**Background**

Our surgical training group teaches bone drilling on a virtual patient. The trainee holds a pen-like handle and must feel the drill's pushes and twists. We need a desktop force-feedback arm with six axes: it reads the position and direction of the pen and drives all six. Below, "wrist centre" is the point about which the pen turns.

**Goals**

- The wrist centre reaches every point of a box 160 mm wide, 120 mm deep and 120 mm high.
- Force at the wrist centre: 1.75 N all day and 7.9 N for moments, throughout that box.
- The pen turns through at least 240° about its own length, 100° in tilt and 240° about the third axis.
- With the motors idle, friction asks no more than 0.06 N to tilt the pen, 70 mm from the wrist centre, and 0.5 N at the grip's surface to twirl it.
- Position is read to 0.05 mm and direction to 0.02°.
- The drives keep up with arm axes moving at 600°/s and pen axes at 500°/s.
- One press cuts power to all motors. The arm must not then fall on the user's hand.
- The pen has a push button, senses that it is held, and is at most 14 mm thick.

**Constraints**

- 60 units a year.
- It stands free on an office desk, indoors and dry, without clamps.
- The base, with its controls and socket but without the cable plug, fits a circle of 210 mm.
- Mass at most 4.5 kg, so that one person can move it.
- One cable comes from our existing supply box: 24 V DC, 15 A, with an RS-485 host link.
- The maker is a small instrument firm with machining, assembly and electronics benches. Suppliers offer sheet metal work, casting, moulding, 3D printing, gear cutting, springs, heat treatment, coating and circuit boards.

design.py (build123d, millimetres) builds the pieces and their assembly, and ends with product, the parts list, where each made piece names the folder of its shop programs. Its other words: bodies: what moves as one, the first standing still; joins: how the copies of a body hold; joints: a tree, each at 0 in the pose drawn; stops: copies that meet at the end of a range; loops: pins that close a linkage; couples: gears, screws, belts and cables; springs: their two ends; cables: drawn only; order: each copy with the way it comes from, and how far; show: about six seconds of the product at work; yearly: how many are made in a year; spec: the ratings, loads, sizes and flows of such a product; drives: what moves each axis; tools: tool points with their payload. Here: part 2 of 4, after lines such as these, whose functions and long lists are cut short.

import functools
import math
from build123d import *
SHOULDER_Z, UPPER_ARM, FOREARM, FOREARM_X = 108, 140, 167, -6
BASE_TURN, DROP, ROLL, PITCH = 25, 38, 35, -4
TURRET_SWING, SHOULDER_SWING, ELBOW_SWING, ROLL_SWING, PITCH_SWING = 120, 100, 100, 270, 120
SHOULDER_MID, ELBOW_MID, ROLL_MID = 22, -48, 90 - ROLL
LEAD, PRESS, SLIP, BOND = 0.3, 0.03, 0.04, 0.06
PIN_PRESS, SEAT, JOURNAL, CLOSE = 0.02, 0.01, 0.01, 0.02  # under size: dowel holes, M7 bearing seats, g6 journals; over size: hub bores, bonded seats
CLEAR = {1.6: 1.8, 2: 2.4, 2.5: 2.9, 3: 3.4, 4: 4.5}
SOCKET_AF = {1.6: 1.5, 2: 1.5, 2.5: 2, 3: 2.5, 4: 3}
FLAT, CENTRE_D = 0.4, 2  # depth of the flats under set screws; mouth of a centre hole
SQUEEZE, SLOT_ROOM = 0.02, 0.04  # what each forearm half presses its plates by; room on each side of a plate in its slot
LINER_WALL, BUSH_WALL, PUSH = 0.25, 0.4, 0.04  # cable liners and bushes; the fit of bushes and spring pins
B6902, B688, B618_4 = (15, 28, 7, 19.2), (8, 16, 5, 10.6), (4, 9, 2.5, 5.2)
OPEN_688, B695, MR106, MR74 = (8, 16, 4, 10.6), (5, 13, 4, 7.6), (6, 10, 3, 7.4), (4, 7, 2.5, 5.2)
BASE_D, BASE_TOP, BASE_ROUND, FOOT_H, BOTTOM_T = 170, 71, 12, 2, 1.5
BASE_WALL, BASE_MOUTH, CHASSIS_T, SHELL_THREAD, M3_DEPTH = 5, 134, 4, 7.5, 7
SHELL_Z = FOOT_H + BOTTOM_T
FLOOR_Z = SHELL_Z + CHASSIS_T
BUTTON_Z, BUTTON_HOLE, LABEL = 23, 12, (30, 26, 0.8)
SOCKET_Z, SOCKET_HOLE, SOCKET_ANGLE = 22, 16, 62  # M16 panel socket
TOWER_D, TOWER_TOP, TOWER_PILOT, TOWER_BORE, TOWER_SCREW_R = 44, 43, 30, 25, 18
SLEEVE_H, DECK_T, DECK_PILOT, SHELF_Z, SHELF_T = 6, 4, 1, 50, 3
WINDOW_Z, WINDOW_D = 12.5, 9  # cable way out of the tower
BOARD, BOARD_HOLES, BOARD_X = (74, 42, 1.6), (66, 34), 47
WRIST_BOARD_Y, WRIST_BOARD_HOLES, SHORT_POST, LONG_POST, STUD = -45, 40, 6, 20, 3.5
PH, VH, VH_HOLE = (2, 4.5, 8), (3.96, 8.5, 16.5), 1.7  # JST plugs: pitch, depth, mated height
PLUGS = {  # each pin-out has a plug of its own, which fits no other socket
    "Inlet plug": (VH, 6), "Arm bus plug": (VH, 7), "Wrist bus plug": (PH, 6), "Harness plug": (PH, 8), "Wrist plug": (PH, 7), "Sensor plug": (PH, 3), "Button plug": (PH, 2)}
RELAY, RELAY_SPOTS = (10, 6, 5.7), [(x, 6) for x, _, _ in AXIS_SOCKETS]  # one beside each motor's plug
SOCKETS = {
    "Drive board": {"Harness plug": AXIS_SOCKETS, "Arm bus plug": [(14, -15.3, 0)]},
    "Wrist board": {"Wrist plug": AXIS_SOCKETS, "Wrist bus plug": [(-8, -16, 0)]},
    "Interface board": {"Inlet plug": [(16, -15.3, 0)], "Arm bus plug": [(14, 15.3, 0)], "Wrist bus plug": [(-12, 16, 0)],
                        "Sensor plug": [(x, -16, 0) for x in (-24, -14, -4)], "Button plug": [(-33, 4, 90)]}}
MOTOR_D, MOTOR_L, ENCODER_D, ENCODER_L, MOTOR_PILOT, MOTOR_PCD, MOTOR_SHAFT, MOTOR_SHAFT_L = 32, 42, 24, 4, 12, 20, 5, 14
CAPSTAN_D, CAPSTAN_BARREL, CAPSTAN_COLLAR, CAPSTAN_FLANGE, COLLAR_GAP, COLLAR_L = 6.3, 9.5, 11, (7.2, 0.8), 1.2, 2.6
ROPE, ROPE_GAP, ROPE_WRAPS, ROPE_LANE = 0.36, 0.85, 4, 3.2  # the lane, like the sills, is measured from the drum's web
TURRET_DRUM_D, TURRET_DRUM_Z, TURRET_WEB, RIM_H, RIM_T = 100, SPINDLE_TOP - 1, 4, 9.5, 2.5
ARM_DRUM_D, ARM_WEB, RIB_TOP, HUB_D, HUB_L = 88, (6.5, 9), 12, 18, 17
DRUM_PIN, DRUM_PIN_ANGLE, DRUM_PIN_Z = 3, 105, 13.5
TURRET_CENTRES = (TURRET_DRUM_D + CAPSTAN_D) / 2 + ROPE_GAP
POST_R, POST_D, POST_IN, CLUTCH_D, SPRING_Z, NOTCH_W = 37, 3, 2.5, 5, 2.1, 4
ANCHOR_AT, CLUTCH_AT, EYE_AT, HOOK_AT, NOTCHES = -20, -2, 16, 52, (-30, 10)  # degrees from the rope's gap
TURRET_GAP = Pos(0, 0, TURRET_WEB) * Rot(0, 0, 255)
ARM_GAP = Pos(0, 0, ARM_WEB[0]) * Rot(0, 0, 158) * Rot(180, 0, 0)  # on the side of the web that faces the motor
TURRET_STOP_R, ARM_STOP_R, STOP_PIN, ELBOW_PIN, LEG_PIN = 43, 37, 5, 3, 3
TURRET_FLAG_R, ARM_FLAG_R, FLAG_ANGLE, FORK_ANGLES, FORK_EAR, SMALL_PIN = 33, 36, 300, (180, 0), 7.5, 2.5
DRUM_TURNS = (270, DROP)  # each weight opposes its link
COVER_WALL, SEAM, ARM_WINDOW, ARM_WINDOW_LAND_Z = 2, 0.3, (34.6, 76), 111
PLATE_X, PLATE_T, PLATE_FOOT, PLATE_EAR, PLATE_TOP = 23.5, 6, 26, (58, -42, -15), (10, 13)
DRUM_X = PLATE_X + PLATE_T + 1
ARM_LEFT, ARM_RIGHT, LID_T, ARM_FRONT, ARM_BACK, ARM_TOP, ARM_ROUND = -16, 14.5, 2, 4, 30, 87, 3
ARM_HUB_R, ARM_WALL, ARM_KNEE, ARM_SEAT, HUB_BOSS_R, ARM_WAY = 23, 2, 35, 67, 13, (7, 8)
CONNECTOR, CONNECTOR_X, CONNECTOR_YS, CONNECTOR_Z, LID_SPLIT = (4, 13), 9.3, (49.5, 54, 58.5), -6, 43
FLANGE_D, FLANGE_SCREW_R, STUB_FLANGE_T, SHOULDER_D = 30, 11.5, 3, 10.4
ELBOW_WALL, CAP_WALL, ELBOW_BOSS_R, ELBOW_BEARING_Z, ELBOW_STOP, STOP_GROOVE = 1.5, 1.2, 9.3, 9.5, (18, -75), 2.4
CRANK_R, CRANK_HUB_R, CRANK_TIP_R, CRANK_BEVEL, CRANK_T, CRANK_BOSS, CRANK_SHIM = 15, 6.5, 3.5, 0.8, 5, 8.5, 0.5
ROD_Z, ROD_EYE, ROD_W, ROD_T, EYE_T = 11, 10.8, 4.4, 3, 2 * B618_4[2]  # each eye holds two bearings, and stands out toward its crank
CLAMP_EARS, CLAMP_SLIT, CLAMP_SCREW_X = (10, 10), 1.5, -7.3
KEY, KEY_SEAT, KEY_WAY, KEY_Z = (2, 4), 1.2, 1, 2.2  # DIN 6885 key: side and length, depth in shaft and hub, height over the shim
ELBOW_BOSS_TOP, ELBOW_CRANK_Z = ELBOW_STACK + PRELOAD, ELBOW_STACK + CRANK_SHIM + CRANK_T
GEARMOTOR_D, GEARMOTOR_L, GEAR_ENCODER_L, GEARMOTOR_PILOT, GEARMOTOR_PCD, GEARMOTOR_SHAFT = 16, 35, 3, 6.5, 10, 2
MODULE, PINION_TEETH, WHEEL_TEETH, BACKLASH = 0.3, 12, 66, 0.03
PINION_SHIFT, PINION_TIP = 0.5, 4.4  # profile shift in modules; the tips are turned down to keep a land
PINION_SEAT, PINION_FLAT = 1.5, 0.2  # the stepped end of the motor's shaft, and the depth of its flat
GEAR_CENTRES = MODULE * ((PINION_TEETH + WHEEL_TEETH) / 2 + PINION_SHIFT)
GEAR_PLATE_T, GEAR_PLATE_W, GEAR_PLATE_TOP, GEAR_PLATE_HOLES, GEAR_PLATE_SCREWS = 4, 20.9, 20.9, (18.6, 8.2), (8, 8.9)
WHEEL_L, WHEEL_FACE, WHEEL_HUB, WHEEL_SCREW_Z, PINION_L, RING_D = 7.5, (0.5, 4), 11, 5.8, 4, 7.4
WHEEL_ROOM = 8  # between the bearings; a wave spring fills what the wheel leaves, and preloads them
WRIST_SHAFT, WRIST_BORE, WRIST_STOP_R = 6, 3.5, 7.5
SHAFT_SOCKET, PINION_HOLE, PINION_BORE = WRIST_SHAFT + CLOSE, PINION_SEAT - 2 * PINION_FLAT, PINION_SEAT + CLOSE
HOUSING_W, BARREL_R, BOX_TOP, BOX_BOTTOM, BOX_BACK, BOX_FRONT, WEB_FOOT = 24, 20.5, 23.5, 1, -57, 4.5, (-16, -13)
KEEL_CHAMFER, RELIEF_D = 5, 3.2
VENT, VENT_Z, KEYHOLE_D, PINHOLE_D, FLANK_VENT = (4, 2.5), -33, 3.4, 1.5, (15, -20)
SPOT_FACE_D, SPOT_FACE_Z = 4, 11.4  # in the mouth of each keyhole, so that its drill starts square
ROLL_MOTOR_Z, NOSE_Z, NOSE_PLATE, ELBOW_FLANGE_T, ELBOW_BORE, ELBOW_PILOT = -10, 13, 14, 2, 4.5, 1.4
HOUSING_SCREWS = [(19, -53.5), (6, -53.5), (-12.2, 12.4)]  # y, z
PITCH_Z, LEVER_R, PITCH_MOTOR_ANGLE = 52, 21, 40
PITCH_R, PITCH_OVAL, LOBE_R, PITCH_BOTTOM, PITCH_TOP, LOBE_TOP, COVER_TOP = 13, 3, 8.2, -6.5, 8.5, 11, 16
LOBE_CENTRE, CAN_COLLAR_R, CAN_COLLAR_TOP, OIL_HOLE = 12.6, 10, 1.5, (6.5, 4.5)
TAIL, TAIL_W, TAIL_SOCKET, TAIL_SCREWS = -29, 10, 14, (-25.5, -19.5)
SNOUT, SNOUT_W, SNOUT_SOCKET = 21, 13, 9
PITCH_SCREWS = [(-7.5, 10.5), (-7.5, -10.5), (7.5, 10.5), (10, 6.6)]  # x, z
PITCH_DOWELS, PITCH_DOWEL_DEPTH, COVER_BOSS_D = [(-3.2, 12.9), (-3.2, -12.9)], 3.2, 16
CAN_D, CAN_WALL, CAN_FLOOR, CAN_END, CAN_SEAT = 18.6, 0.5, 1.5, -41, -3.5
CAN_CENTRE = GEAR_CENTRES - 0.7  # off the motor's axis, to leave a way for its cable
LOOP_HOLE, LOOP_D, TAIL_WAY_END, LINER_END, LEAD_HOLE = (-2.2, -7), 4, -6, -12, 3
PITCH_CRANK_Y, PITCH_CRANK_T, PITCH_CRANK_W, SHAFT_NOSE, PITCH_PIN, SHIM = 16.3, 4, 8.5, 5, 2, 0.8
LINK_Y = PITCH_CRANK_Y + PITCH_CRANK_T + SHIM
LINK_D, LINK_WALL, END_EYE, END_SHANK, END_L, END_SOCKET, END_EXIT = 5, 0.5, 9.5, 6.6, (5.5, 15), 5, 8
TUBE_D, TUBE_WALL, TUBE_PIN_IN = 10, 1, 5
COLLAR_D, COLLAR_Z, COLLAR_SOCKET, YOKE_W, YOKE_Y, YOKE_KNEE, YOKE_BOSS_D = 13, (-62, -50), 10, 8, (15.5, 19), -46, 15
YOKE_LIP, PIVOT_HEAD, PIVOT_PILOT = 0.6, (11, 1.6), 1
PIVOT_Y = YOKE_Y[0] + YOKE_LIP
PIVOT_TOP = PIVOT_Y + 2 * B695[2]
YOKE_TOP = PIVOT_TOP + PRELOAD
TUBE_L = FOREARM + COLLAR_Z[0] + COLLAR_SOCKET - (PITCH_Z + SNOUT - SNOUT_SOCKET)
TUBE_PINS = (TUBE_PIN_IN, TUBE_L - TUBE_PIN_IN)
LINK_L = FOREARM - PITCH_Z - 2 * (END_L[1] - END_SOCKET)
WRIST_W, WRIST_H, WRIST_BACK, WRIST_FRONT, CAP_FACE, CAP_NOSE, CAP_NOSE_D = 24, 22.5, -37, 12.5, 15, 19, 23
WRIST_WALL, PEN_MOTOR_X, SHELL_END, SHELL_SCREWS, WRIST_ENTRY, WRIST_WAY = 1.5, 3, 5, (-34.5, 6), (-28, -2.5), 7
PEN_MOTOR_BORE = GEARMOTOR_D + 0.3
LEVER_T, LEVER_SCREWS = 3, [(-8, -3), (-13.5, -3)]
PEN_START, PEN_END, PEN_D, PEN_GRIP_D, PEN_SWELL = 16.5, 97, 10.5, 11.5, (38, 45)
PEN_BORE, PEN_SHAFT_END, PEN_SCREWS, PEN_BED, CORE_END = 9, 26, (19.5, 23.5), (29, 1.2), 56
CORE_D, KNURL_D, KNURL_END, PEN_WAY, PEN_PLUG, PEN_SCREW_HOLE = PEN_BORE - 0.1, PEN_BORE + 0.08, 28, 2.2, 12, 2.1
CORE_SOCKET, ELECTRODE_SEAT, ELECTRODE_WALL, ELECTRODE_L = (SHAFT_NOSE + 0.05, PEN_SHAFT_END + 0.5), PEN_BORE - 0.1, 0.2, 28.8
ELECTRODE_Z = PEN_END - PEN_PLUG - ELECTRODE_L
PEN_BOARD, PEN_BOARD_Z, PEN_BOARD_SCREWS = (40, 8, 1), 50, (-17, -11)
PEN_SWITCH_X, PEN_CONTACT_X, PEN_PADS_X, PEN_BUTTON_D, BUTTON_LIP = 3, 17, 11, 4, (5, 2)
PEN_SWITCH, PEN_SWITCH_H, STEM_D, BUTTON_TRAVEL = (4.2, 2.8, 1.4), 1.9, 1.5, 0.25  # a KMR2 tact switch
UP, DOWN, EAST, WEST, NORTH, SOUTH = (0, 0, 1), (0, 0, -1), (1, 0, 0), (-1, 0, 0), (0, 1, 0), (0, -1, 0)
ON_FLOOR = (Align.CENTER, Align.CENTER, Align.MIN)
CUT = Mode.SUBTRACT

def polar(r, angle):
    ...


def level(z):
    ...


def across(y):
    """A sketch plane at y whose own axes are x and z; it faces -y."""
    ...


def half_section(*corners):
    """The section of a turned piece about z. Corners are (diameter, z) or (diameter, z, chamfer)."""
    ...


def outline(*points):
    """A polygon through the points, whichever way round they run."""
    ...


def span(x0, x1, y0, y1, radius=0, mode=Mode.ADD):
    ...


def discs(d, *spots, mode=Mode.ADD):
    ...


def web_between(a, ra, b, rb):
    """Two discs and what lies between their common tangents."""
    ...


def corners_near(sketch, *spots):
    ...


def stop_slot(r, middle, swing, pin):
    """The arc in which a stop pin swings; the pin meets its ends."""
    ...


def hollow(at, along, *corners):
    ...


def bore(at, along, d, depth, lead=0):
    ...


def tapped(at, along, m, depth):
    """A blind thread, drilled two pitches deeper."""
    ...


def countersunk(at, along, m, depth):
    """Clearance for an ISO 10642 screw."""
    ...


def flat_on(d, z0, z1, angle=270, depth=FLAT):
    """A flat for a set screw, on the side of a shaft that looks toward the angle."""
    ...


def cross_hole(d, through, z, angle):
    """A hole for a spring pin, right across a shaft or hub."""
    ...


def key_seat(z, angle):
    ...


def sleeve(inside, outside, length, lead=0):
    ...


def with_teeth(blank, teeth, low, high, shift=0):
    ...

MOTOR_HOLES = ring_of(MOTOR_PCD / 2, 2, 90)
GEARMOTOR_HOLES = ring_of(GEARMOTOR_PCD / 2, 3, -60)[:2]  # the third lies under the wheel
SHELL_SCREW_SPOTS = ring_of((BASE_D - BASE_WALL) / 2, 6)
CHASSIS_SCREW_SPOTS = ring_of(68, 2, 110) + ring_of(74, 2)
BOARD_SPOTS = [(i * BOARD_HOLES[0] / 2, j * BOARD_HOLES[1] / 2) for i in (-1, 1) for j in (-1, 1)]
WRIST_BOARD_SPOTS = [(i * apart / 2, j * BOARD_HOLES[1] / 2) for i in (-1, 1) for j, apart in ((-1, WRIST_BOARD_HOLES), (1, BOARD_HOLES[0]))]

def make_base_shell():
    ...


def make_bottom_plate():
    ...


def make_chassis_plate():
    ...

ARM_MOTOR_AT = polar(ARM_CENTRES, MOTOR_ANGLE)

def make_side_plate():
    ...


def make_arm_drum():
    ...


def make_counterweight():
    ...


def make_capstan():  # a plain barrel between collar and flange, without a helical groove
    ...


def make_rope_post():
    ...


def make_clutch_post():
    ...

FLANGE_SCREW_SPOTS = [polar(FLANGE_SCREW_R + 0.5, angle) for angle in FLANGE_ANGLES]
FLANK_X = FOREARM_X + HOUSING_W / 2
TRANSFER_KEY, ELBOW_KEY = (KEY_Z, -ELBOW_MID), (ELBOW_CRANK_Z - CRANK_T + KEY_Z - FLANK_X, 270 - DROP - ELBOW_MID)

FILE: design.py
def make_crank_blank():
    (reach, width), swing = CLAMP_EARS, 2 * (CRANK_R + CRANK_TIP_R)
    with BuildPart() as blank:
        with BuildSketch() as plan:
            web_between((0, 0), CRANK_HUB_R, (CRANK_R, 0), CRANK_TIP_R)
            span(-reach, 0, -width / 2, width / 2)
            fillet(corners_near(plan, (-B688[0] / 2, width / 2), (-B688[0] / 2, -width / 2)), 2.1)
        extrude(amount=CRANK_T)
        with Locations((CRANK_R, 0)):
            Cylinder(3.2, CRANK_BOSS, align=ON_FLOOR)
        revolve(half_section((swing - 2 * CRANK_BEVEL, 0), (swing + 2 * CRANK_BEVEL, 0), (swing + 2 * CRANK_BEVEL, 2 * CRANK_BEVEL)), Axis.Z, mode=CUT)  # clears the elbow cap
        bore((0, 0, CRANK_T), DOWN, B688[0] + CLOSE, CRANK_T, LEAD)
        bore((CRANK_R, 0, CRANK_BOSS), DOWN, B618_4[0] - PIN_PRESS, CRANK_BOSS, LEAD)
    return blank.part


def make_crank():  # a key clocks the hub, and a screw across its slit clamps it
    blank, (reach, width) = make_crank_blank(), CLAMP_EARS
    with BuildPart() as crank:
        add(blank)
        with BuildSketch():
            span(0, B688[0] / 2 + KEY_WAY, -KEY[0] / 2, KEY[0] / 2)
            span(-reach, 0, -CLAMP_SLIT / 2, CLAMP_SLIT / 2)
        extrude(amount=CRANK_T, mode=CUT)
        bore((CLAMP_SCREW_X, 0, CRANK_T / 2), SOUTH, CLEAR[2.5], width / 2)
        bore((CLAMP_SCREW_X, 0, CRANK_T / 2), NORTH, 2.5, width / 2)
    return crank.part


def make_transfer_rod():  # its bar lies behind the eyes, to clear the elbow's bearing boss
    eye = ROD_EYE / 2
    with BuildPart() as rod:
        with BuildSketch() as plan:
            discs(ROD_EYE, (0, 0), (0, UPPER_ARM))
            span(eye - ROD_W, eye, 0, UPPER_ARM)
            fillet(corners_near(plan, (eye - ROD_W, eye), (eye - ROD_W, UPPER_ARM - eye)), 3.2)
        extrude(amount=ROD_T)
        with Locations((0, 0, ROD_T - EYE_T), (0, UPPER_ARM, 0)):
            Cylinder(eye, EYE_T, align=ON_FLOOR)
        bore((0, 0, ROD_T - EYE_T), UP, B618_4[1] + CLOSE, EYE_T, LEAD)  # each eye has its lead-in toward its crank
        bore((0, UPPER_ARM, EYE_T), DOWN, B618_4[1] + CLOSE, EYE_T, LEAD)
    return rod.part


def make_elbow_shaft():
    seat, end = ELBOW_BEARING_Z - FLANK_X, ELBOW_CRANK_Z - FLANK_X
    with BuildPart() as shaft:
        revolve(half_section(
            (ELBOW_BORE, -ELBOW_PILOT, 0.5), (B688[0] - SLIP, -ELBOW_PILOT, LEAD), (B688[0] - SLIP, 0), (FLANGE_D, 0), (FLANGE_D, ELBOW_FLANGE_T),
            (SHOULDER_D, ELBOW_FLANGE_T), (SHOULDER_D, seat), (B688[0], seat), (B688[0], end, LEAD), (ELBOW_BORE, end, 0.5)), Axis.Z)
        for spot in FLANGE_SCREW_SPOTS:
            countersunk((*spot, ELBOW_FLANGE_T), DOWN, 2, ELBOW_FLANGE_T)
        key_seat(*ELBOW_KEY)
    return shaft.part


# The geared drive that roll, pitch and pen share

GEARMOTOR_SCREW_SPOTS = [(GEAR_CENTRES + x, y) for x, y in GEARMOTOR_HOLES]


def gear_seats(swing):
    """Motor face, bearing seat and stop groove, cut in a plate that stands on z = 0."""
    top = GEAR_PLATE_T
    bore((0, 0, top), DOWN, MR106[1] - SEAT, MR106[2], LEAD)
    bore((0, 0, top), DOWN, MR106[1] - 1.5, top)
    with BuildSketch(level(top)) as groove:
        stop_slot(WRIST_STOP_R, 180, swing, SMALL_PIN)
    extrude(groove.sketch, -1.8, mode=CUT)
    with BuildSketch(level(top)) as recess:
        for screw in GEARMOTOR_SCREW_SPOTS:
            SlotCenterPoint((Vector(screw) + Vector(GEAR_CENTRES, 0)) / 2, screw, 3.6)
    extrude(recess.sketch, -1.8, mode=CUT)
    bore((GEAR_CENTRES, 0, top), DOWN, GEARMOTOR_PILOT, top)
    for screw in GEARMOTOR_SCREW_SPOTS:
        bore((*screw, top), DOWN, CLEAR[1.6], top)


def make_gear_plate():
    with BuildPart() as plate:
        with BuildSketch() as plan:
            Circle(GEAR_PLATE_W / 2)
            span(0, GEAR_PLATE_TOP, -GEAR_PLATE_W / 2, GEAR_PLATE_W / 2)
            fillet(plan.vertices().group_by(Axis.X)[-1], 2.3)
            discs(CLEAR[1.6], *[(x, side * y) for x, y in (GEAR_PLATE_HOLES, GEAR_PLATE_SCREWS) for side in (-1, 1)], mode=CUT)
        extrude(amount=GEAR_PLATE_T)
        gear_seats(ROLL_SWING)
    return plate.part


def make_roll_plate():
    with BuildPart() as plate:
        with BuildSketch():
            span(-GEAR_PLATE_W / 2, GEAR_PLATE_TOP, -GEAR_PLATE_W / 2, GEAR_PLATE_W / 2, 0.5)
        extrude(amount=GEAR_PLATE_T)
        gear_seats(ROLL_SWING)
    return plate.part


def make_wheel_blank():
    (low, high), tip = WHEEL_FACE, MODULE * (WHEEL_TEETH + 2)
    with BuildPart() as blank:
        revolve(half_section(
            (WRIST_SHAFT + SLIP, 0), (RING_D, 0), (RING_D, low), (tip, low), (tip, high), (WHEEL_HUB, high),
            (WHEEL_HUB, WHEEL_L), (WRIST_SHAFT + SLIP, WHEEL_L, 0.2)), Axis.Z)
        fillet(blank.edges().sort_by_distance((WHEEL_HUB / 2, 0, high)).filter_by(GeomType.CIRCLE)[0], 0.5)
        bore((-WRIST_STOP_R, 0, low), UP, SMALL_PIN + BOND, high - low)
        bore((0, -WHEEL_HUB / 2, WHEEL_SCREW_Z), NORTH, 2, WHEEL_HUB / 2)
    return blank.part


def make_wheel():  # hardened like its pinion, and greased for life
    return with_teeth(make_wheel_blank(), WHEEL_TEETH, *WHEEL_FACE)


def make_pinion_blank():
    start, end = GEAR_PLATE_T, GEAR_PLATE_T + PINION_L
    with BuildPart() as blank:
        revolve(half_section((PINION_HOLE, start, LEAD), (PINION_TIP, start), (PINION_TIP, end), (PINION_HOLE, end)), Axis.Z)
    return blank.part


def make_pinion():  # its bore has the flat of the motor's shaft
    toothed = with_teeth(make_pinion_blank(), PINION_TEETH, GEAR_PLATE_T, GEAR_PLATE_T + PINION_L, PINION_SHIFT)
    with BuildPart() as pinion:
        add(toothed)
        with BuildSketch():
            Circle(PINION_BORE / 2)
            span(-PINION_BORE, PINION_BORE, -PINION_BORE, PINION_FLAT - PINION_BORE / 2, mode=CUT)
        extrude(amount=GEAR_PLATE_T + PINION_L, mode=CUT)
    return pinion.part


# Forearm housing


def forearm_half():
    """The right half, with the pockets that both halves have. Sketches run y, z."""
    half, inside, plate = HOUSING_W / 2, GEAR_PLATE_W / 2, (ROLL_MOTOR_Z, ROLL_MOTOR_Z + GEAR_PLATE_T)
    motor_r, motor_back = GEARMOTOR_D / 2 + 0.4, ROLL_MOTOR_Z - GEARMOTOR_L - GEAR_ENCODER_L - 2
    with BuildPart() as body:
        with BuildSketch(Plane.YZ) as side:
            Circle(BARREL_R)
            outline((BOX_TOP, BOX_BACK), (BOX_TOP, BOX_FRONT), (WEB_FOOT[0], BOX_FRONT), WEB_FOOT, (BOX_BOTTOM, BOX_BACK))
            span(WEB_FOOT[0], -2 * BARREL_R, BOX_BACK, BARREL_R, mode=CUT)
            fillet(corners_near(side, (BARREL_R, BOX_FRONT)), 1.6)
        extrude(amount=half)
        chamfer(body.faces().sort_by(Axis.X)[0].edges(), SEAM)
        pockets = [
            (motor_r, (GEAR_CENTRES - motor_r, GEAR_CENTRES + motor_r, motor_back, 0, 2.2)),  # motor and pinion
            (inside + 0.15, (-8, 8, plate[0] + 1, 4.5, 2.2)),  # wheel, and the cables from the elbow shaft
            (motor_r, (-inside - 1, GEAR_CENTRES, plate[0], 2.5, 2.2)),  # the wheel's rim, and the cables in front of it
            (5, (-5, 5, 0, NOSE_Z + 3, 2.2)),  # spacer
            (3.5, (-3.5, 3.5, NOSE_Z, BARREL_R + 1)),  # roll shaft
        ]
        for depth, sizes in pockets:
            with BuildSketch(Plane.YZ):
                span(*sizes)
            extrude(amount=depth, mode=CUT)
        for depth, top, z in ((inside, GEAR_PLATE_TOP, ROLL_MOTOR_Z), (NOSE_PLATE / 2, NOSE_PLATE / 2, NOSE_Z)):
            low, high, faces = -depth - SLOT_ROOM, top + SLOT_ROOM, (z - SLOT_ROOM, z + GEAR_PLATE_T + SLOT_ROOM)
            with BuildSketch(Plane.YZ):  # slots for the roll plate and the nose plate, which line up on the roll shaft before the halves clamp them
                span(low, high, *faces)
                discs(RELIEF_D, *[(y, face) for y in (low + RELIEF_D / 2, high - RELIEF_D / 2) for face in faces])
            extrude(amount=depth - SQUEEZE, mode=CUT)
        with BuildSketch(Plane.YZ) as way:  # cables pass under the roll plate and turn into the roll shaft
            outline((-14.5, 1.5), (-14.5, plate[0] - 1), (-8, plate[0] - 13), (GEAR_CENTRES, plate[0] - 13), (GEAR_CENTRES, 1.5))
            fillet(way.vertices(), 2.2)
        extrude(amount=7, mode=CUT)
        keyhole = (*GEARMOTOR_SCREW_SPOTS[1][::-1], SPOT_FACE_Z)  # way for the key to the motor screws
        bore(keyhole, UP, SPOT_FACE_D, BARREL_R - SPOT_FACE_Z)
        bore(keyhole, DOWN, KEYHOLE_D, SPOT_FACE_Z + 1)
        bore((VENT[0], BOX_TOP, VENT_Z), SOUTH, VENT[1], 5)
    return body.part


def make_right_half():
    blank, half = forearm_half(), HOUSING_W / 2
    with BuildPart() as body:
        add(blank)
        bore((half, 0, 0), WEST, B688[0], 3, LEAD)
        bore((half, *polar(ELBOW_STOP[0], 90 + ELBOW_STOP[1])), WEST, ELBOW_PIN - PIN_PRESS, 5, LEAD)
        for spot in FLANGE_SCREW_SPOTS:
            tapped((half, *spot), WEST, 2, 5)
        for spot in HOUSING_SCREWS:
            hollow((half, *spot), WEST, (4.2, 0), (4.2, 6), (CLEAR[2], 6), (CLEAR[2], half))
    return body.part


def make_left_half():
    blank = forearm_half()
    with BuildPart() as body:
        mirror(blank, Plane.YZ)
        chamfer(body.faces().sort_by(Axis.X)[0].edges().filter_by(GeomType.LINE).sort_by(Axis.Y)[:2], KEEL_CHAMFER)
        for spot in HOUSING_SCREWS:
            tapped((0, *spot), WEST, 2, 5)
        bore((-HOUSING_W / 2, *FLANK_VENT), EAST, PINHOLE_D, 5)
    return body.part


def make_nose_plate():
    with BuildPart() as plate:
        with BuildSketch():
            RectangleRounded(NOSE_PLATE, NOSE_PLATE, 1)
        extrude(amount=GEAR_PLATE_T)
        bore((0, 0, 0), UP, MR106[1] - SEAT, MR106[2], LEAD)
        bore((0, 0, 0), UP, MR106[1] - 1.5, GEAR_PLATE_T)
    return plate.part


def wheel_flat():
    flat_on(WRIST_SHAFT, GEAR_PLATE_T + WHEEL_SCREW_Z - 1.7, GEAR_PLATE_T + WHEEL_SCREW_Z + 1.7)


def make_roll_shaft():
    unit = PITCH_Z - ROLL_MOTOR_Z
    end = unit + TAIL + TAIL_SOCKET
    with BuildPart() as shaft:
        revolve(half_section((WRIST_BORE, 1, LEAD), (WRIST_SHAFT - JOURNAL, 1, LEAD), (WRIST_SHAFT - JOURNAL, end, LEAD), (WRIST_BORE, end, LEAD)), Axis.Z)
        wheel_flat()
        flat_on(WRIST_SHAFT, unit + TAIL_SCREWS[0] - 1.6, unit + TAIL_SCREWS[1] + 1.6)
    return shaft.part


def make_pen_shaft():
    with BuildPart() as shaft:
        revolve(half_section(
            (PEN_WAY, 1, 0.5), (WRIST_SHAFT - JOURNAL, 1, LEAD), (WRIST_SHAFT - JOURNAL, PEN_START, 0.15), (SHAFT_NOSE, PEN_START),
            (SHAFT_NOSE, PEN_SHAFT_END, LEAD), (PEN_WAY, PEN_SHAFT_END, LEAD)), Axis.Z)
        wheel_flat()
        flat_on(SHAFT_NOSE, PEN_SCREWS[0] - 1.1, PEN_SCREWS[1] + 1.1)
    return shaft.part


def make_roll_spacer():
    return sleeve(WRIST_SHAFT + 0.1, RING_D, NOSE_Z - ROLL_MOTOR_Z - GEAR_PLATE_T - WHEEL_ROOM)


# Pitch unit

LOBE_AT = polar(LOBE_CENTRE, -PITCH_MOTOR_ANGLE)
PITCH_GEARS = Rot(0, PITCH_MOTOR_ANGLE, 0) * Rot(-90, 0, 0)
COVER_SEAT = GEAR_PLATE_T + WHEEL_ROOM
COVER_BOSS_TOP = COVER_SEAT + MR106[2] - 0.2


def pitch_plan(lobe_r=0):
    with BuildSketch() as plan:
        SlotCenterToCenter(2 * PITCH_OVAL, 2 * PITCH_R, rotation=90)
        for z in (-PITCH_OVAL, PITCH_OVAL) if lobe_r else ():
            web_between((0, z), PITCH_R, LOBE_AT, lobe_r)
    return plan.sketch


def make_pitch_housing():
    with BuildPart() as seats:
        Box(60, 60, GEAR_PLATE_T, align=ON_FLOOR)
        solid_plate = seats.part
        gear_seats(PITCH_SWING)
    with BuildPart() as housing:
        for lobe_r, top in ((LOBE_R, PITCH_TOP), (CAN_COLLAR_R, CAN_COLLAR_TOP)):
            with BuildSketch(across(top)) as plan:
                add(pitch_plan(lobe_r))
                span(-TAIL_W / 2, TAIL_W / 2, TAIL, 0)
                span(-SNOUT_W / 2, SNOUT_W / 2, 0, SNOUT)
                fillet(corners_near(plan, *[(side * w / 2, z) for side in (-1, 1) for w, z in ((TAIL_W, -16), (SNOUT_W, 14))]), 2.1)
            extrude(amount=top - PITCH_BOTTOM)
        with BuildSketch(across(PITCH_TOP)):
            span(-TAIL_W, TAIL_W, TAIL, -PITCH_R - PITCH_OVAL - 1)
        extrude(amount=PITCH_TOP - TAIL_W / 2, mode=CUT)
        with BuildSketch(Plane(PITCH_GEARS).offset(GEAR_PLATE_T)):  # room for the gears
            Circle(GEAR_PLATE_W / 2 + 0.15)
            span(GEAR_CENTRES - 6, GEAR_CENTRES + 4.6, -6.6, 6.6, 2.2)
        extrude(amount=PITCH_TOP, mode=CUT)
        add(PITCH_GEARS * Compound(solid_plate.cut(seats.part).solids()), mode=CUT)
        seat = CAN_SEAT - PITCH_BOTTOM
        hollow((PITCH_GEARS * Pos(CAN_CENTRE, 0, PITCH_BOTTOM)).position, NORTH, (CAN_D, 0), (CAN_D, seat), (CAN_D - 1, seat), (CAN_D - 1, -PITCH_BOTTOM))
        bore((0, 0, TAIL), UP, SHAFT_SOCKET, TAIL_SOCKET, LEAD)
        bore((0, 0, TAIL), UP, WRIST_BORE, TAIL_WAY_END - TAIL)
        bore((0, 0, SNOUT), DOWN, TUBE_D + 0.1, SNOUT_SOCKET, LEAD)
        bore((-PITCH_R, *LOOP_HOLE), EAST, LOOP_D, PITCH_R + 5)  # crosses the way from the roll shaft and opens into the motor's seat
        for z in TAIL_SCREWS:
            bore((0, PITCH_BOTTOM, z), NORTH, 3, -PITCH_BOTTOM)
        for x, z in PITCH_SCREWS:
            hollow((x, PITCH_BOTTOM, z), NORTH, (3.2, 0), (3.2, 2), (CLEAR[1.6], 2), (CLEAR[1.6], PITCH_TOP - PITCH_BOTTOM))
        for x, z in PITCH_DOWELS:
            bore((x, PITCH_TOP, z), SOUTH, SMALL_PIN - PIN_PRESS, PITCH_DOWEL_DEPTH, LEAD)
        cross_hole(PITCH_PIN, SNOUT_W, SNOUT - SNOUT_SOCKET + TUBE_PIN_IN, 0)
    return housing.part


def cover_half(keep):
    with BuildPart() as cover:
        extrude(across(LOBE_TOP) * pitch_plan(LOBE_R), LOBE_TOP - PITCH_TOP)
        extrude(across(COVER_TOP) * pitch_plan(), COVER_TOP - LOBE_TOP)
        split(bisect_by=Plane.YZ, keep=keep)
        chamfer([e for e in cover.edges().group_by(Axis.Y)[-1] if abs(e.center().X) < 0.01], SEAM)
        bore((0, PITCH_TOP, 0), NORTH, MR106[1] - 2, COVER_TOP)
        for x, z in PITCH_SCREWS:
            tapped((x, PITCH_TOP, z), NORTH, 1.6, 3.6)
    return cover.part


def make_left_pitch_cover():
    half = cover_half(Keep.BOTTOM)
    with BuildPart() as cover:
        add(half)
        with BuildSketch(across(COVER_BOSS_TOP)):  # the whole seat of the crank's bearing, which reaches under the other cover
            Circle(COVER_BOSS_D / 2)
        extrude(amount=COVER_BOSS_TOP - PITCH_TOP)
        bore((0, PITCH_TOP, 0), NORTH, WHEEL_HUB + 2, COVER_SEAT - PITCH_TOP)
        bore((0, COVER_SEAT, 0), NORTH, MR106[1] - SEAT, MR106[2], LEAD)
        for x, z in PITCH_DOWELS:
            bore((x, PITCH_TOP, z), NORTH, SMALL_PIN + CLOSE, PITCH_DOWEL_DEPTH, LEAD)
    return cover.part


def make_right_pitch_cover():
    half = cover_half(Keep.TOP)
    with BuildPart() as cover:
        add(half)
        bore((0, PITCH_TOP, 0), NORTH, COVER_BOSS_D + 1.5, COVER_SEAT + MR106[2] - PITCH_TOP)
        bore((OIL_HOLE[0], COVER_TOP, OIL_HOLE[1]), SOUTH, PINHOLE_D, 2)
    return cover.part


def make_motor_can():
    inside = CAN_D - 2 * CAN_WALL
    with BuildPart() as can:
        revolve(half_section((0, CAN_END), (CAN_D - BOND, CAN_END, 0.8), (CAN_D - BOND, CAN_SEAT), (inside, CAN_SEAT), (inside, CAN_END + CAN_FLOOR), (0, CAN_END + CAN_FLOOR)), Axis.Z)
    return can.part


def make_pitch_shaft():
    end = PITCH_CRANK_Y + PITCH_CRANK_T
    with BuildPart() as shaft:
        revolve(half_section(
            (0, 1), (WRIST_SHAFT - JOURNAL, 1, LEAD), (WRIST_SHAFT - JOURNAL, PITCH_CRANK_Y), (SHAFT_NOSE - SLIP, PITCH_CRANK_Y),
            (SHAFT_NOSE - SLIP, end, LEAD), (0, end)), Axis.Z)
        wheel_flat()
        cross_hole(PITCH_PIN, SHAFT_NOSE, end - PITCH_CRANK_T / 2, 90 - PITCH_MOTOR_ANGLE)
    return shaft.part


def make_pitch_crank():
    with BuildPart() as crank:
        with BuildSketch():
            with Locations((-LEVER_R / 2, 0)):
                SlotCenterToCenter(LEVER_R, PITCH_CRANK_W)
            discs(4, (-LEVER_R, 0), mode=CUT)
        extrude(amount=PITCH_CRANK_T)
        bore((0, 0, 0), UP, SHAFT_NOSE, PITCH_CRANK_T, LEAD)
        cross_hole(PITCH_PIN, PITCH_CRANK_W, PITCH_CRANK_T / 2, 90)
    return crank.part


def make_rod_end():
    with BuildPart() as end:
        with BuildSketch() as plan:
            Circle(END_EYE / 2)
            span(0, END_L[1], -END_SHANK / 2, END_SHANK / 2)
            fillet(corners_near(plan, (3, END_SHANK / 2), (3, -END_SHANK / 2)), 3.2)
        extrude(amount=MR74[2])
        with BuildSketch():
            span(*END_L, -END_SHANK / 2, END_SHANK / 2)
        extrude(amount=END_SHANK)
        bore((0, 0, MR74[2]), DOWN, MR74[1] - SEAT, MR74[2], 0.2)
        hollow((END_L[1], 0, END_SHANK / 2), WEST, (LINK_D + 0.1, 0), (LINK_D + 0.1, END_SOCKET), (3.5, END_SOCKET), (3.5, END_L[1] - END_EXIT))
        bore((END_EXIT, -END_SHANK / 2, END_SHANK / 2), NORTH, LEAD_HOLE, END_SHANK)  # the cable leaves the rod here
    return end.part


def make_pitch_rod():
    return sleeve(LINK_D - 2 * LINK_WALL, LINK_D, LINK_L)


def make_forearm_tube():
    blank = sleeve(TUBE_D - 2 * TUBE_WALL, TUBE_D, TUBE_L)
    with BuildPart() as tube:
        add(blank)
        for z in TUBE_PINS:  # two pins keep the yoke's axis parallel to the crank's
            cross_hole(PITCH_PIN, TUBE_D, z, 0)
    return tube.part

def make_yoke():
    (back, front), (under, over) = COLLAR_Z, YOKE_Y
    with BuildPart() as yoke:
        with BuildSketch(Plane.YZ) as side:
            outline((0, back + 2), (COLLAR_D / 2, back + 2), (over, YOKE_KNEE - 2), (over, 0), (under, 0), (under, YOKE_KNEE + 2), (COLLAR_D / 2 + 2, front), (0, front))
            fillet(corners_near(side, (under, YOKE_KNEE + 2), (COLLAR_D / 2 + 2, front)), 4)
        extrude(amount=YOKE_W / 2, both=True)
        with BuildSketch(level(back)):
            Circle(COLLAR_D / 2)
            span(-COLLAR_D / 2, COLLAR_D / 2, 0, COLLAR_D / 2)
        extrude(amount=front - back)
        with BuildSketch(across(YOKE_TOP)):
            Circle(YOKE_BOSS_D / 2)
        extrude(amount=YOKE_TOP - under)
        bore((0, YOKE_TOP, 0), SOUTH, B695[1] + CLOSE, YOKE_TOP - PIVOT_Y, LEAD)
        bore((0, YOKE_TOP, 0), SOUTH, B695[1] - 1.5, YOKE_TOP - under)
        bore((0, 0, back), UP, TUBE_D + 0.1, COLLAR_SOCKET, LEAD)
        bore((0, 0, back), UP, TUBE_D - 2 * TUBE_WALL, front - back)
        cross_hole(PITCH_PIN, COLLAR_D, back + COLLAR_SOCKET - TUBE_PIN_IN, 0)
    return yoke.part


def make_pivot_sleeve():
    pilot, (head, high) = B695[0] - SLIP, PIVOT_HEAD
    with BuildPart() as pivot:
        revolve(half_section((0, -PIVOT_PILOT), (pilot, -PIVOT_PILOT, 0.2), (pilot, 0), (RING_D, 0), (RING_D, LEAD), (head, LEAD), (head, high), (0, high)), Axis.Z)
        countersunk((0, 0, high), DOWN, 3, high + PIVOT_PILOT)
    return pivot.part


# Wrist and pen


def make_wrist_lever():
    face, end = WRIST_W / 2, PIVOT_TOP - PIVOT_PILOT - LEAD
    with BuildPart() as lever:
        with BuildSketch(across(face + LEVER_T)):
            span(-LEVER_R - 4.5, 5, -6.2, 4.5, 4)
        extrude(amount=LEVER_T)
        for d, top in ((RING_D, PIVOT_Y), (B695[0] - JOURNAL, end)):  # the journal that the wrist hangs on
            with BuildSketch(across(top)):
                Circle(d / 2)
            extrude(amount=top - face)
        chamfer(lever.edges().sort_by(Axis.Y)[-1], LEAD)
        with BuildSketch(across(LINK_Y - SHIM)):
            discs(8, (-LEVER_R, 0))
        extrude(amount=LINK_Y - SHIM - face)
        bore((0, end, 0), SOUTH, 3, end - face)
        bore((-LEVER_R, LINK_Y, 0), SOUTH, 4, LINK_Y - face)
        for x, z in LEVER_SCREWS:
            countersunk((x, face + LEVER_T, z), SOUTH, 2, LEVER_T)
    return lever.part


def wrist_section(inset, corner=0):
    """The wrist seen along the pen: half round below, square above."""
    with BuildSketch() as section:
        Circle(WRIST_W / 2 - inset)
        span(inset - WRIST_W / 2, WRIST_W / 2 - inset, inset - WRIST_H, 0)
        if corner:
            fillet(section.vertices().group_by(Axis.Y)[0], corner)
    return section.sketch


WRIST_SCREW_SPOTS = [(side * GEAR_PLATE_HOLES[1], -GEAR_PLATE_HOLES[0]) for side in (-1, 1)]
GEAR_PLATE_SCREW_SPOTS = [(side * GEAR_PLATE_SCREWS[1], -GEAR_PLATE_SCREWS[0]) for side in (-1, 1)]


def make_wrist_box():
    with BuildPart() as box:
        with BuildSketch():
            span(WRIST_BACK, WRIST_FRONT, -WRIST_W / 2, WRIST_W / 2)
        extrude(amount=-WRIST_H)
        chamfer(box.edges().group_by(Axis.Z)[-1].filter_by(Axis.X), SEAM)
        extrude(Plane.YZ.offset(PEN_MOTOR_X) * wrist_section(WRIST_WALL, 2.2), WRIST_FRONT, mode=CUT)  # gear room
        bore((PEN_MOTOR_X, 0, -GEAR_CENTRES), WEST, PEN_MOTOR_BORE, PEN_MOTOR_X - WRIST_BACK - WRIST_WALL)
        with BuildSketch():  # cable way
            span(WRIST_BACK + 2, WRIST_FRONT, -4, 4, 3.2)
        extrude(amount=-WRIST_WAY, mode=CUT)
        bore((WRIST_ENTRY[0], WRIST_W / 2, WRIST_ENTRY[1]), SOUTH, LEAD_HOLE, WRIST_W / 2)
        for spot in WRIST_SCREW_SPOTS + GEAR_PLATE_SCREW_SPOTS:
            tapped((PEN_MOTOR_X, *spot), WEST, 1.6, 4.8)
        for side in (-1, 1):
            tapped((SHELL_SCREWS[0], side * SHELL_SCREWS[1], 0), DOWN, 1.6, 3.6)
        for x, z in LEVER_SCREWS:
            tapped((x, WRIST_W / 2, z), SOUTH, 2, 5.8)
    return box.part


def make_wrist_shell():
    with BuildPart() as shell:
        with BuildSketch():
            span(WRIST_BACK, WRIST_FRONT, 0, WRIST_W / 2)
            span(WRIST_BACK + SHELL_END, WRIST_FRONT, 0, WRIST_W / 2 - WRIST_WALL, mode=CUT)
        revolve(axis=Axis.X, revolution_arc=180)
        for side in (-1, 1):
            hollow((SHELL_SCREWS[0], side * SHELL_SCREWS[1], 0), UP, (CLEAR[1.6], 0), (CLEAR[1.6], 7), (3.2, 7), (3.2, WRIST_W / 2))
    return shell.part


def make_wrist_cap():
    plate_face = PEN_MOTOR_X + GEAR_PLATE_T
    spigot = wrist_section(WRIST_WALL + 0.05, 2.3)
    with BuildPart() as cap:
        extrude(Plane.YZ.offset(WRIST_FRONT) * wrist_section(0), CAP_FACE - WRIST_FRONT)
        extrude(Plane.YZ.offset(WRIST_FRONT) * spigot, -1)
        with BuildSketch(Plane.YZ.offset(CAP_FACE)):
            Circle(CAP_NOSE_D / 2)
        extrude(amount=CAP_NOSE - CAP_FACE)
        hub = plate_face + WHEEL_ROOM - WRIST_FRONT + 1
        hollow((WRIST_FRONT - 1, 0, 0), EAST, (WHEEL_HUB + 2, 0), (WHEEL_HUB + 2, hub), (8, hub), (8, CAP_NOSE))
        bore((plate_face + WHEEL_ROOM, 0, 0), EAST, MR106[1] - SEAT, MR106[2], LEAD)
        for spot in WRIST_SCREW_SPOTS:
            bore((CAP_FACE, *spot), WEST, CLEAR[1.6], CAP_FACE)
    return cap.part


def make_core_blank():
    with BuildPart() as blank:
        revolve(half_section(
            (CORE_SOCKET[0], PEN_START, 0.15), (KNURL_D, PEN_START, LEAD), (KNURL_D, KNURL_END), (CORE_D, KNURL_END), (CORE_D, CORE_END), (0, CORE_END),
            (0, PEN_BED[0] + 1), (PEN_WAY, PEN_BED[0] + 1), (PEN_WAY, CORE_SOCKET[1]), CORE_SOCKET), Axis.Z)
    return blank.part


def make_pen_core():  # the barrel is pressed over its knurled end
    blank = make_core_blank()
    with BuildPart() as core:
        add(blank)
        with BuildSketch(across(PEN_BED[1])):
            span(-PEN_D, PEN_D, PEN_BED[0], CORE_END)
        extrude(amount=PEN_D, mode=CUT)
        for z in PEN_SCREWS:
            bore((0, -PEN_D / 2, z), NORTH, 2, PEN_D / 2)
        for z in PEN_BOARD_SCREWS:
            bore((0, 0, PEN_BOARD_Z + z), NORTH, 1.6, PEN_D / 2)
    return core.part


def make_pen_barrel():
    with BuildPart() as barrel:
        revolve(half_section(
            (PEN_BORE, PEN_START, LEAD), (PEN_D, PEN_START), (PEN_D, PEN_SWELL[0]), (PEN_GRIP_D, PEN_SWELL[1]), (PEN_GRIP_D, PEN_END, 0.6),
            (0, PEN_END), (0, PEN_END - PEN_PLUG), (ELECTRODE_SEAT, PEN_END - PEN_PLUG), (ELECTRODE_SEAT, ELECTRODE_Z), (PEN_BORE, ELECTRODE_Z)), Axis.Z)
        for z in PEN_SCREWS:
            bore((0, -PEN_GRIP_D / 2, z), NORTH, PEN_SCREW_HOLE, 3)
        bore((0, -PEN_GRIP_D / 2, PEN_BOARD_Z + PEN_SWITCH_X), NORTH, PEN_BUTTON_D + 0.2, 3)
    return barrel.part


def make_grip_electrode():  # senses the hand through the barrel, which insulates it from the arm
    return sleeve(PEN_BORE - 2 * ELECTRODE_WALL, PEN_BORE, ELECTRODE_L)


# Boards


def main_board(name, holes):
    with BuildPart() as board:
        with BuildSketch():
            Rectangle(*BOARD[:2])
            discs(3.2, *holes, mode=CUT)
            for plug, [(x, y, _), *_] in SOCKETS[name].items():
                if PLUGS[plug][0] == VH:  # the pins of the power headers
                    with Locations((x, y)), GridLocations(VH[0], 0, PLUGS[plug][1], 1):
                        Circle(VH_HOLE / 2, mode=CUT)
        extrude(amount=BOARD[2])
    return board.part


def make_drive_board():
    return main_board("Drive board", BOARD_SPOTS)


def make_wrist_board():
    return main_board("Wrist board", WRIST_BOARD_SPOTS)


def make_interface_board():
    return main_board("Interface board", BOARD_SPOTS)


def make_pen_board():
    with BuildPart() as board:
        with BuildSketch():
            Rectangle(*PEN_BOARD[:2])
            discs(CLEAR[1.6], *[(x, 0) for x in PEN_BOARD_SCREWS], mode=CUT)
        extrude(amount=PEN_BOARD[2])
    return board.part


# Bought pieces


def key_socket(af, top, depth):
    with BuildSketch(level(top)) as socket:
        RegularPolygon(af / 2, 6, major_radius=False)
    extrude(socket.sketch, -depth, mode=CUT)


@functools.cache
def cap_screw(m, length):  # ISO 4762
    head = {1.6: 3, 2: 3.8, 2.5: 4.5, 3: 5.5}[m]
    with BuildPart() as screw:
        revolve(half_section((0, -length), (m, -length, 0.12 * m), (m, 0), (head, 0), (head, m, 0.1 * m), (0, m)), Axis.Z)
        key_socket(SOCKET_AF[m], m, 0.55 * m)
    return screw.part


@functools.cache
def sunk_screw(m, length):  # ISO 10642
    with BuildPart() as screw:
        revolve(half_section((0, -length), (m, -length, 0.1 * m), (m, -0.62 * m), (2.24 * m, 0), (0, 0)), Axis.Z)
        key_socket(0.65 * m, 0, 0.44 * m)
    return screw.part


@functools.cache
def button_screw(m, length):  # ISO 7380
    head, high = {2.5: 4.7, 3: 5.7, 4: 7.6}[m], 0.55 * m
    with BuildPart() as screw:
        revolve(half_section((0, -length), (m, -length, 0.12 * m), (m, 0), (head, 0), (head, high), (0, high)), Axis.Z)
        fillet(screw.edges().filter_by(GeomType.CIRCLE).sort_by(Axis.Z)[-1], 0.9 * high)
        key_socket(0.625 * m, high, 0.35 * m)
    return screw.part


@functools.cache
def set_screw(m, length):  # ISO 4026
    with BuildPart() as screw:
        revolve(half_section((0, -length), (m, -length, 0.12 * m), (m, 0), (0, 0)), Axis.Z)
        key_socket(m / 2, 0, 0.39 * length)
    return screw.part


@functools.cache
def dowel(d, length):  # ISO 2338
    with BuildPart() as pin:
        revolve(half_section((0, 0), (d, 0, d / 10), (d, length, d / 10), (0, length)), Axis.Z)
    return pin.part


def spring_pin(d, length):  # ISO 8752, as it sits in its hole
    tube = sleeve(0.6 * d, d + PUSH, length, d / 10)
    with BuildPart() as pin:
        add(Pos(0, 0, -length / 2) * tube)
        Box(d, d / 10, length, align=(Align.MIN, Align.CENTER, Align.CENTER), mode=CUT)
    return pin.part


def bush(hole, length, wall=BUSH_WALL):
    return sleeve(hole - 2 * wall, hole + PUSH, length)


def liner(hole, length):
    return sleeve(hole - 2 * LINER_WALL, hole - BOND, length)


@functools.cache
def inner_ring(size):  # a bearing is two plain rings, without balls and shields
    return sleeve(size[0], size[3], size[2])


@functools.cache
def outer_ring(size):
    return sleeve(size[3] + 0.06, size[1], size[2], 0.2)


def motor_case(d, length, pilot, shaft, holes, m):
    with BuildPart() as case:
        revolve(half_section((0, -length), (d, -length, 0.3), (d, 0, 0.3), (pilot, 0), (pilot, 1, 0.2), (shaft + 0.06, 1), (shaft + 0.06, -20), (0, -20)), Axis.Z)
        for hole in holes:
            bore((*hole, 0), DOWN, m, 4.5)
    return case.part


def motor_shaft(d, length):
    with BuildPart() as shaft:
        revolve(half_section((0, -19.95), (d, -19.95), (d, length, 0.2), (0, length)), Axis.Z)
        flat_on(d, COLLAR_GAP, length)
    return shaft.part


def stepped_shaft(d, length):  # the pinion stops on its shoulder
    step = length - PINION_L
    with BuildPart() as shaft:
        revolve(half_section((0, -19.95), (d, -19.95), (d, step), (PINION_SEAT, step), (PINION_SEAT, length, 0.2), (0, length)), Axis.Z)
        flat_on(PINION_SEAT, step, length, depth=PINION_FLAT)
    return shaft.part


def encoder(d, length):
    with BuildPart() as case:
        revolve(half_section((0, -length), (d, -length, 0.5), (d, 0), (0, 0)), Axis.Z)
    return case.part


def drive_rope(drum_d):
    """One turn round the drum, crossing to the wraps on the capstan, which lies toward +x; the strands are drawn as bands"""
    with BuildPart() as rope:
        with BuildSketch():
            span(drum_d / 2 + 0.1, drum_d / 2 + ROPE_GAP - 0.1, -ROPE, ROPE)
        extrude(amount=ROPE / 2, both=True)
        for d, x, turns in ((drum_d, 0, 1), (CAPSTAN_D, (drum_d + CAPSTAN_D) / 2 + ROPE_GAP, ROPE_WRAPS)):
            with BuildSketch():
                discs(d + 2 * ROPE, (x, 0))
                discs(d, (x, 0), mode=CUT)
            extrude(amount=turns * ROPE / 2, both=True)
    return rope.part


def shaft_key():  # DIN 6885 A
    with BuildPart() as key:
        with BuildSketch():
            SlotOverall(KEY[1], KEY[0])
        extrude(amount=KEY[0])
    return key.part


def connector_clip():
    wall = ARM_FRONT + ARM_WALL
    with BuildPart() as clip:
        with BuildSketch():
            span(wall, CONNECTOR_X + 1.5, CONNECTOR_YS[0] - 3, CONNECTOR_YS[-1] + 3)
            discs(CONNECTOR[0] - PUSH, *[(CONNECTOR_X, y) for y in CONNECTOR_YS], mode=CUT)
        extrude(amount=CONNECTOR[1] / 2)
    return clip.part


def tension_spring():
    """The first hook lies round the origin; the coils are drawn as a tube and the hooks as closed eyes"""
    length = math.dist(polar(POST_R, HOOK_AT), polar(POST_R, EYE_AT))
    with BuildPart() as spring:
        with Locations(Pos(2.6, 0, 0) * Rot(0, 90, 0)):
            add(sleeve(2.8, 4.2, length - 5.2))
        with BuildSketch():
            discs(4.6, (0, 0), (length, 0))
            for x in (0, length - 3):
                span(x, x + 3, 1.5, 2)
            discs(3.2, (0, 0), (length, 0), mode=CUT)
        extrude(amount=0.35, both=True)
    return spring.part


def home_sensor():
    with BuildPart() as fork:
        with BuildSketch(Plane.XZ):
            outline((-4.5, 0), (10, 0), (10, 2), (4.5, 2), (4.5, 6), (1.6, 6), (1.6, 2), (-1.6, 2), (-1.6, 6), (-4.5, 6))
        extrude(amount=2.5, both=True)
        bore((FORK_EAR, 0, 0), UP, 2.2, 2)
    return fork.part


def standoff(length):
    with BuildPart() as post:
        with BuildSketch():
            RegularPolygon(2.75, 6, major_radius=False)
        extrude(amount=length)
        revolve(half_section((0, 0), (0, -STUD), (3, -STUD, LEAD), (3, 0)), Axis.Z)
        bore((0, 0, length), DOWN, 3, 5)
    return post.part


@functools.cache
def board_plug(name):  # a JST header and its keyed plug, drawn as one
    (pitch, depth, height), ways = PLUGS[name]
    with BuildPart() as plug:
        Box(pitch * (ways - 1) + 3.9, depth, 6, align=ON_FLOOR)
        Box(pitch * (ways - 1) + 3, depth - 1.1, height, align=ON_FLOOR)
    return plug.part


@functools.cache
def brake_relay():
    with BuildPart() as relay:
        Box(*RELAY, align=ON_FLOOR)
    return relay.part


def panel_piece(*corners):
    with BuildPart() as piece:
        revolve(half_section((0, corners[0][1]), *corners, (0, corners[-1][1])), Axis.Z)
    return piece.part


def supply_plug():
    with BuildPart() as plug:
        add(panel_piece((19, 3, 0.5), (19, 16, 0.5), (17, 16), (17, 36), (12, 46)))
        bore((0, 0, 3), UP, SOCKET_HOLE, 5)
    return plug.part


def panel_nut(d, af):
    with BuildPart() as nut:
        with BuildSketch():
            RegularPolygon(af / 2, 6, major_radius=False, rotation=30)
            Circle(d / 2, mode=CUT)
        extrude(amount=2.5)
    return nut.part


def grommet():
    d, grip = ARM_WAY[0], ARM_WALL + 0.4
    with BuildPart() as ring:
        revolve(half_section((d - 2, -1, 0.4), (d + 2, -1, 0.4), (d + 2, 0), (d, 0), (d, grip), (d + 2, grip), (d + 2, grip + 1, 0.4), (d - 2, grip + 1, 0.4)), Axis.Z)
    return ring.part


def pen_switch():
    with BuildPart() as switch:
        Box(*PEN_SWITCH, align=ON_FLOOR)
        bore((0, 0, PEN_SWITCH[2]), DOWN, STEM_D + 0.06, 0.7 + BUTTON_TRAVEL)
    return switch.part


def pen_button():  # it stands on the switch, and its lip spreads under the barrel's wall
    with BuildPart() as button:
        revolve(half_section((0, 0), (2.5, 0), (2.5, 0.8), (PEN_BUTTON_D, 1.2), BUTTON_LIP, (PEN_BUTTON_D, BUTTON_LIP[1]), (PEN_BUTTON_D, 4.7, 0.5), (0, 4.7)), Axis.Z)
    return button.part


def grip_contact():
    high = PEN_BORE / 2 - ELECTRODE_WALL + PEN_BED[1] - PEN_BOARD[2] + 0.1
    with BuildPart() as finger:
        with BuildSketch(Plane.XZ):
            span(-1.5, 1.5, 0, high, 1.2)
            span(-1.35, 1.35, 0.15, high - 0.15, 1.05, CUT)
            span(0.3, 2, 0, high, mode=CUT)
        extrude(amount=0.6, both=True)
    return finger.part


# Where the links stand
BASE = Rot(0, 0, BASE_TURN)
DRUM_A = Pos(0, 0, TURRET_DRUM_Z)
SIDEWAYS = Plane.YZ.location
FLIP = Rot(180, 0, 0)
ARM = Pos(0, 0, SHOULDER_Z) * SIDEWAYS
CHEEKS = [Rot(0, 0, 180) * ARM, ARM]  # left for the shoulder, right for the elbow
PLATES = [cheek * Pos(0, 0, PLATE_X) for cheek in CHEEKS]
DRUMS = [cheek * Pos(0, 0, DRUM_X) * Rot(0, 0, angle) for cheek, angle in zip(CHEEKS, DRUM_TURNS)]
MOTORS = [BASE * Pos(0, TURRET_CENTRES, SHELF_Z) * Rot(0, 0, 90)] + [plate * Pos(*ARM_MOTOR_AT) for plate in PLATES]
GAPS = [DRUM_A * TURRET_GAP] + [drum * ARM_GAP for drum in DRUMS]
COILS = [plate * Pos(0, 0, PLATE_T) for plate in PLATES]
FORKS = [BASE * Pos(0, -TURRET_FLAG_R, TOWER_TOP + DECK_T) * Rot(0, 0, -90)] + [
    plate * Rot(0, 0, angle + 180) * Pos(-ARM_FLAG_R, 0, PLATE_T) for plate, angle in zip(PLATES, FORK_ANGLES)]
DRIVE_BOARD, INTERFACE_BOARD = [BASE * Pos(side * BOARD_X, 0, FLOOR_Z + SHORT_POST) * Rot(0, 0, 90) for side in (-1, 1)]
WRIST_BOARD = BASE * Pos(0, WRIST_BOARD_Y, FLOOR_Z + LONG_POST) * Rot(0, 0, 180)
SHORT_POSTS = [board * Pos(*spot) for board in (DRIVE_BOARD, INTERFACE_BOARD) for spot in BOARD_SPOTS]
LONG_POSTS = [WRIST_BOARD * Pos(*spot) for spot in WRIST_BOARD_SPOTS]
BUTTON = BASE * Plane((0, 0, BUTTON_Z), EAST, SOUTH).location
SOCKET = BASE * Rot(0, 0, SOCKET_ANGLE) * Plane((0, 0, SOCKET_Z), NORTH, EAST).location
STUB = CHEEKS[0] * Pos(0, 0, -ARM_LEFT - 1)
ELBOW = ARM * Pos(0, UPPER_ARM)
CRANKS = [ARM * Rot(0, 0, -ELBOW_MID), ELBOW * Pos(0, 0, ELBOW_CRANK_Z) * Rot(0, 0, -ELBOW_MID) * FLIP]
ROD = ARM * Pos(*polar(CRANK_R, -ELBOW_MID), ROD_Z)
ROD_BEARINGS = [place * Pos(CRANK_R, 0, ROD_Z + ROD_T - k * B618_4[2]) for place in CRANKS for k in (2, 1)]
HOUSING = Pos(FOREARM_X, 0, SHOULDER_Z + UPPER_ARM) * Rot(90 + DROP, 0, 0)
FLANK = HOUSING * Pos(HOUSING_W / 2, 0, 0) * SIDEWAYS
PITCH_UNIT = HOUSING * Rot(0, 0, ROLL) * Pos(0, 0, PITCH_Z)
YOKE = HOUSING * Rot(0, 0, ROLL) * Pos(0, 0, FOREARM)
WRIST = YOKE * Rot(0, PITCH, 0)
Y_UP, Y_DOWN, X_UP = Rot(-90, 0, 0), Rot(90, 0, 0), Rot(0, 90, 0)
GEARS = [HOUSING * Pos(0, 0, ROLL_MOTOR_Z) * Rot(0, 0, 90), PITCH_UNIT * PITCH_GEARS, WRIST * Pos(PEN_MOTOR_X, 0, 0) * X_UP]
WHEEL_ANGLES = (-ROLL_MID, PITCH, 0)
OUTPUTS = [gears * Rot(0, 0, angle) for gears, angle in zip(GEARS, WHEEL_ANGLES)]
PINIONS = [gears * Pos(GEAR_CENTRES, 0) * Rot(0, 0, (180 - angle * WHEEL_TEETH) / PINION_TEETH) for gears, angle in zip(GEARS, WHEEL_ANGLES)]
FAR_BEARINGS = (NOSE_Z - ROLL_MOTOR_Z, GEAR_PLATE_T + WHEEL_ROOM, GEAR_PLATE_T + WHEEL_ROOM)
WRIST_BEARINGS = [gears * Pos(0, 0, z) for gears, far in zip(GEARS, FAR_BEARINGS) for z in (1, far)]
TUBE = PITCH_UNIT * Pos(0, 0, SNOUT - SNOUT_SOCKET)
LEVER_END = (Rot(0, PITCH, 0) * Pos(-LEVER_R, LINK_Y, 0)).position
ROD_ENDS = [place * Pos(LEVER_END) * Y_UP * Rot(0, 0, angle) for place, angle in ((PITCH_UNIT, -90), (YOKE, 90))]
PITCH_CRANK = PITCH_UNIT * Rot(0, PITCH, 0) * Pos(0, PITCH_CRANK_Y, 0) * Y_UP
LEAD_BUSHES = [ROD_ENDS[0] * Pos(END_EXIT, -END_SHANK / 2, END_SHANK / 2) * Y_UP, ROD_ENDS[1] * Pos(END_EXIT, END_SHANK / 2, END_SHANK / 2) * Y_DOWN]
PEN = OUTPUTS[2]
PEN_DECK = PEN * Plane((0, PEN_BED[1], PEN_BOARD_Z), UP, SOUTH).location
ON_FLAT = WRIST_SHAFT / 2 - FLAT
ON_MOTOR_FLAT = Pos(0, FLAT - MOTOR_SHAFT / 2, COLLAR_GAP + COLLAR_L / 2) * Y_DOWN
nut_seat = lambda af: math.sqrt((BASE_D / 2 - BASE_WALL) ** 2 - (af / 2) ** 2) - 2.5
HEADERS = {name: [(board, place * Pos(x, y, BOARD[2]) * Rot(0, 0, turn))
                  for board, place in zip(SOCKETS, (DRIVE_BOARD, WRIST_BOARD, INTERFACE_BOARD)) for x, y, turn in SOCKETS[board].get(name, [])] for name in PLUGS}

if __name__ == "__main__":
    side_plate, arm_drum, counterweight, capstan, crank = make_side_plate(), make_arm_drum(), make_counterweight(), make_capstan(), make_crank()
    rope_post, clutch_post, rod_end, key, tube_pin = make_rope_post(), make_clutch_post(), make_rod_end(), shaft_key(), spring_pin(PITCH_PIN, 12)
    wheel, pinion, drum_pin, lead_bush = make_wheel(), make_pinion(), spring_pin(DRUM_PIN, 16), bush(LEAD_HOLE, 2)
    motor, rotor = motor_case(MOTOR_D, MOTOR_L, MOTOR_PILOT - SLIP, MOTOR_SHAFT, MOTOR_HOLES, 2.5), motor_shaft(MOTOR_SHAFT, MOTOR_SHAFT_L)
    gearmotor = motor_case(GEARMOTOR_D, GEARMOTOR_L, GEARMOTOR_PILOT - SLIP, GEARMOTOR_SHAFT, GEARMOTOR_HOLES, 1.6)
    gear_shaft, motor_encoder = stepped_shaft(GEARMOTOR_SHAFT, GEAR_PLATE_T + PINION_L), encoder(ENCODER_D, ENCODER_L)
    gear_encoder, arm_rope, spring, sensor = encoder(GEARMOTOR_D - 1, GEAR_ENCODER_L), drive_rope(ARM_DRUM_D), tension_spring(), home_sensor()
    short_post, long_post, connector = standoff(SHORT_POST), standoff(LONG_POST), panel_piece((CONNECTOR[0], 0, 0.5), (*CONNECTOR, 0.5))
    crank_shim, wave_spring = sleeve(B688[0] + 0.1, 10, CRANK_SHIM), sleeve(WRIST_SHAFT + 0.1, RING_D, WHEEL_ROOM - WHEEL_L + 0.2)
    foot, link_shim, cable_bush = panel_piece((10, -FOOT_H), (12, 0)), sleeve(4.05, 5.2, SHIM), sleeve(WINDOW_D - 1.2, WINDOW_D + 0.2, 10, 0.2)
    assembly = Compound(children=[
        BASE * Pos(0, 0, SHELL_Z) * make_chassis_plate(),  # Chassis plate-1
        BASE * Pos(0, 0, FOOT_H) * make_bottom_plate(),  # Bottom plate-1
        BASE * make_base_shell(),  # Base shell-1
        *[BASE * Pos(*spot, FOOT_H) * FLIP * button_screw(2.5, 8) for spot in SHELL_SCREW_SPOTS],  # Shell screw
        *[BASE * Pos(*spot, FOOT_H) * FLIP * button_screw(3, 5) for spot in CHASSIS_SCREW_SPOTS],  # Chassis screw
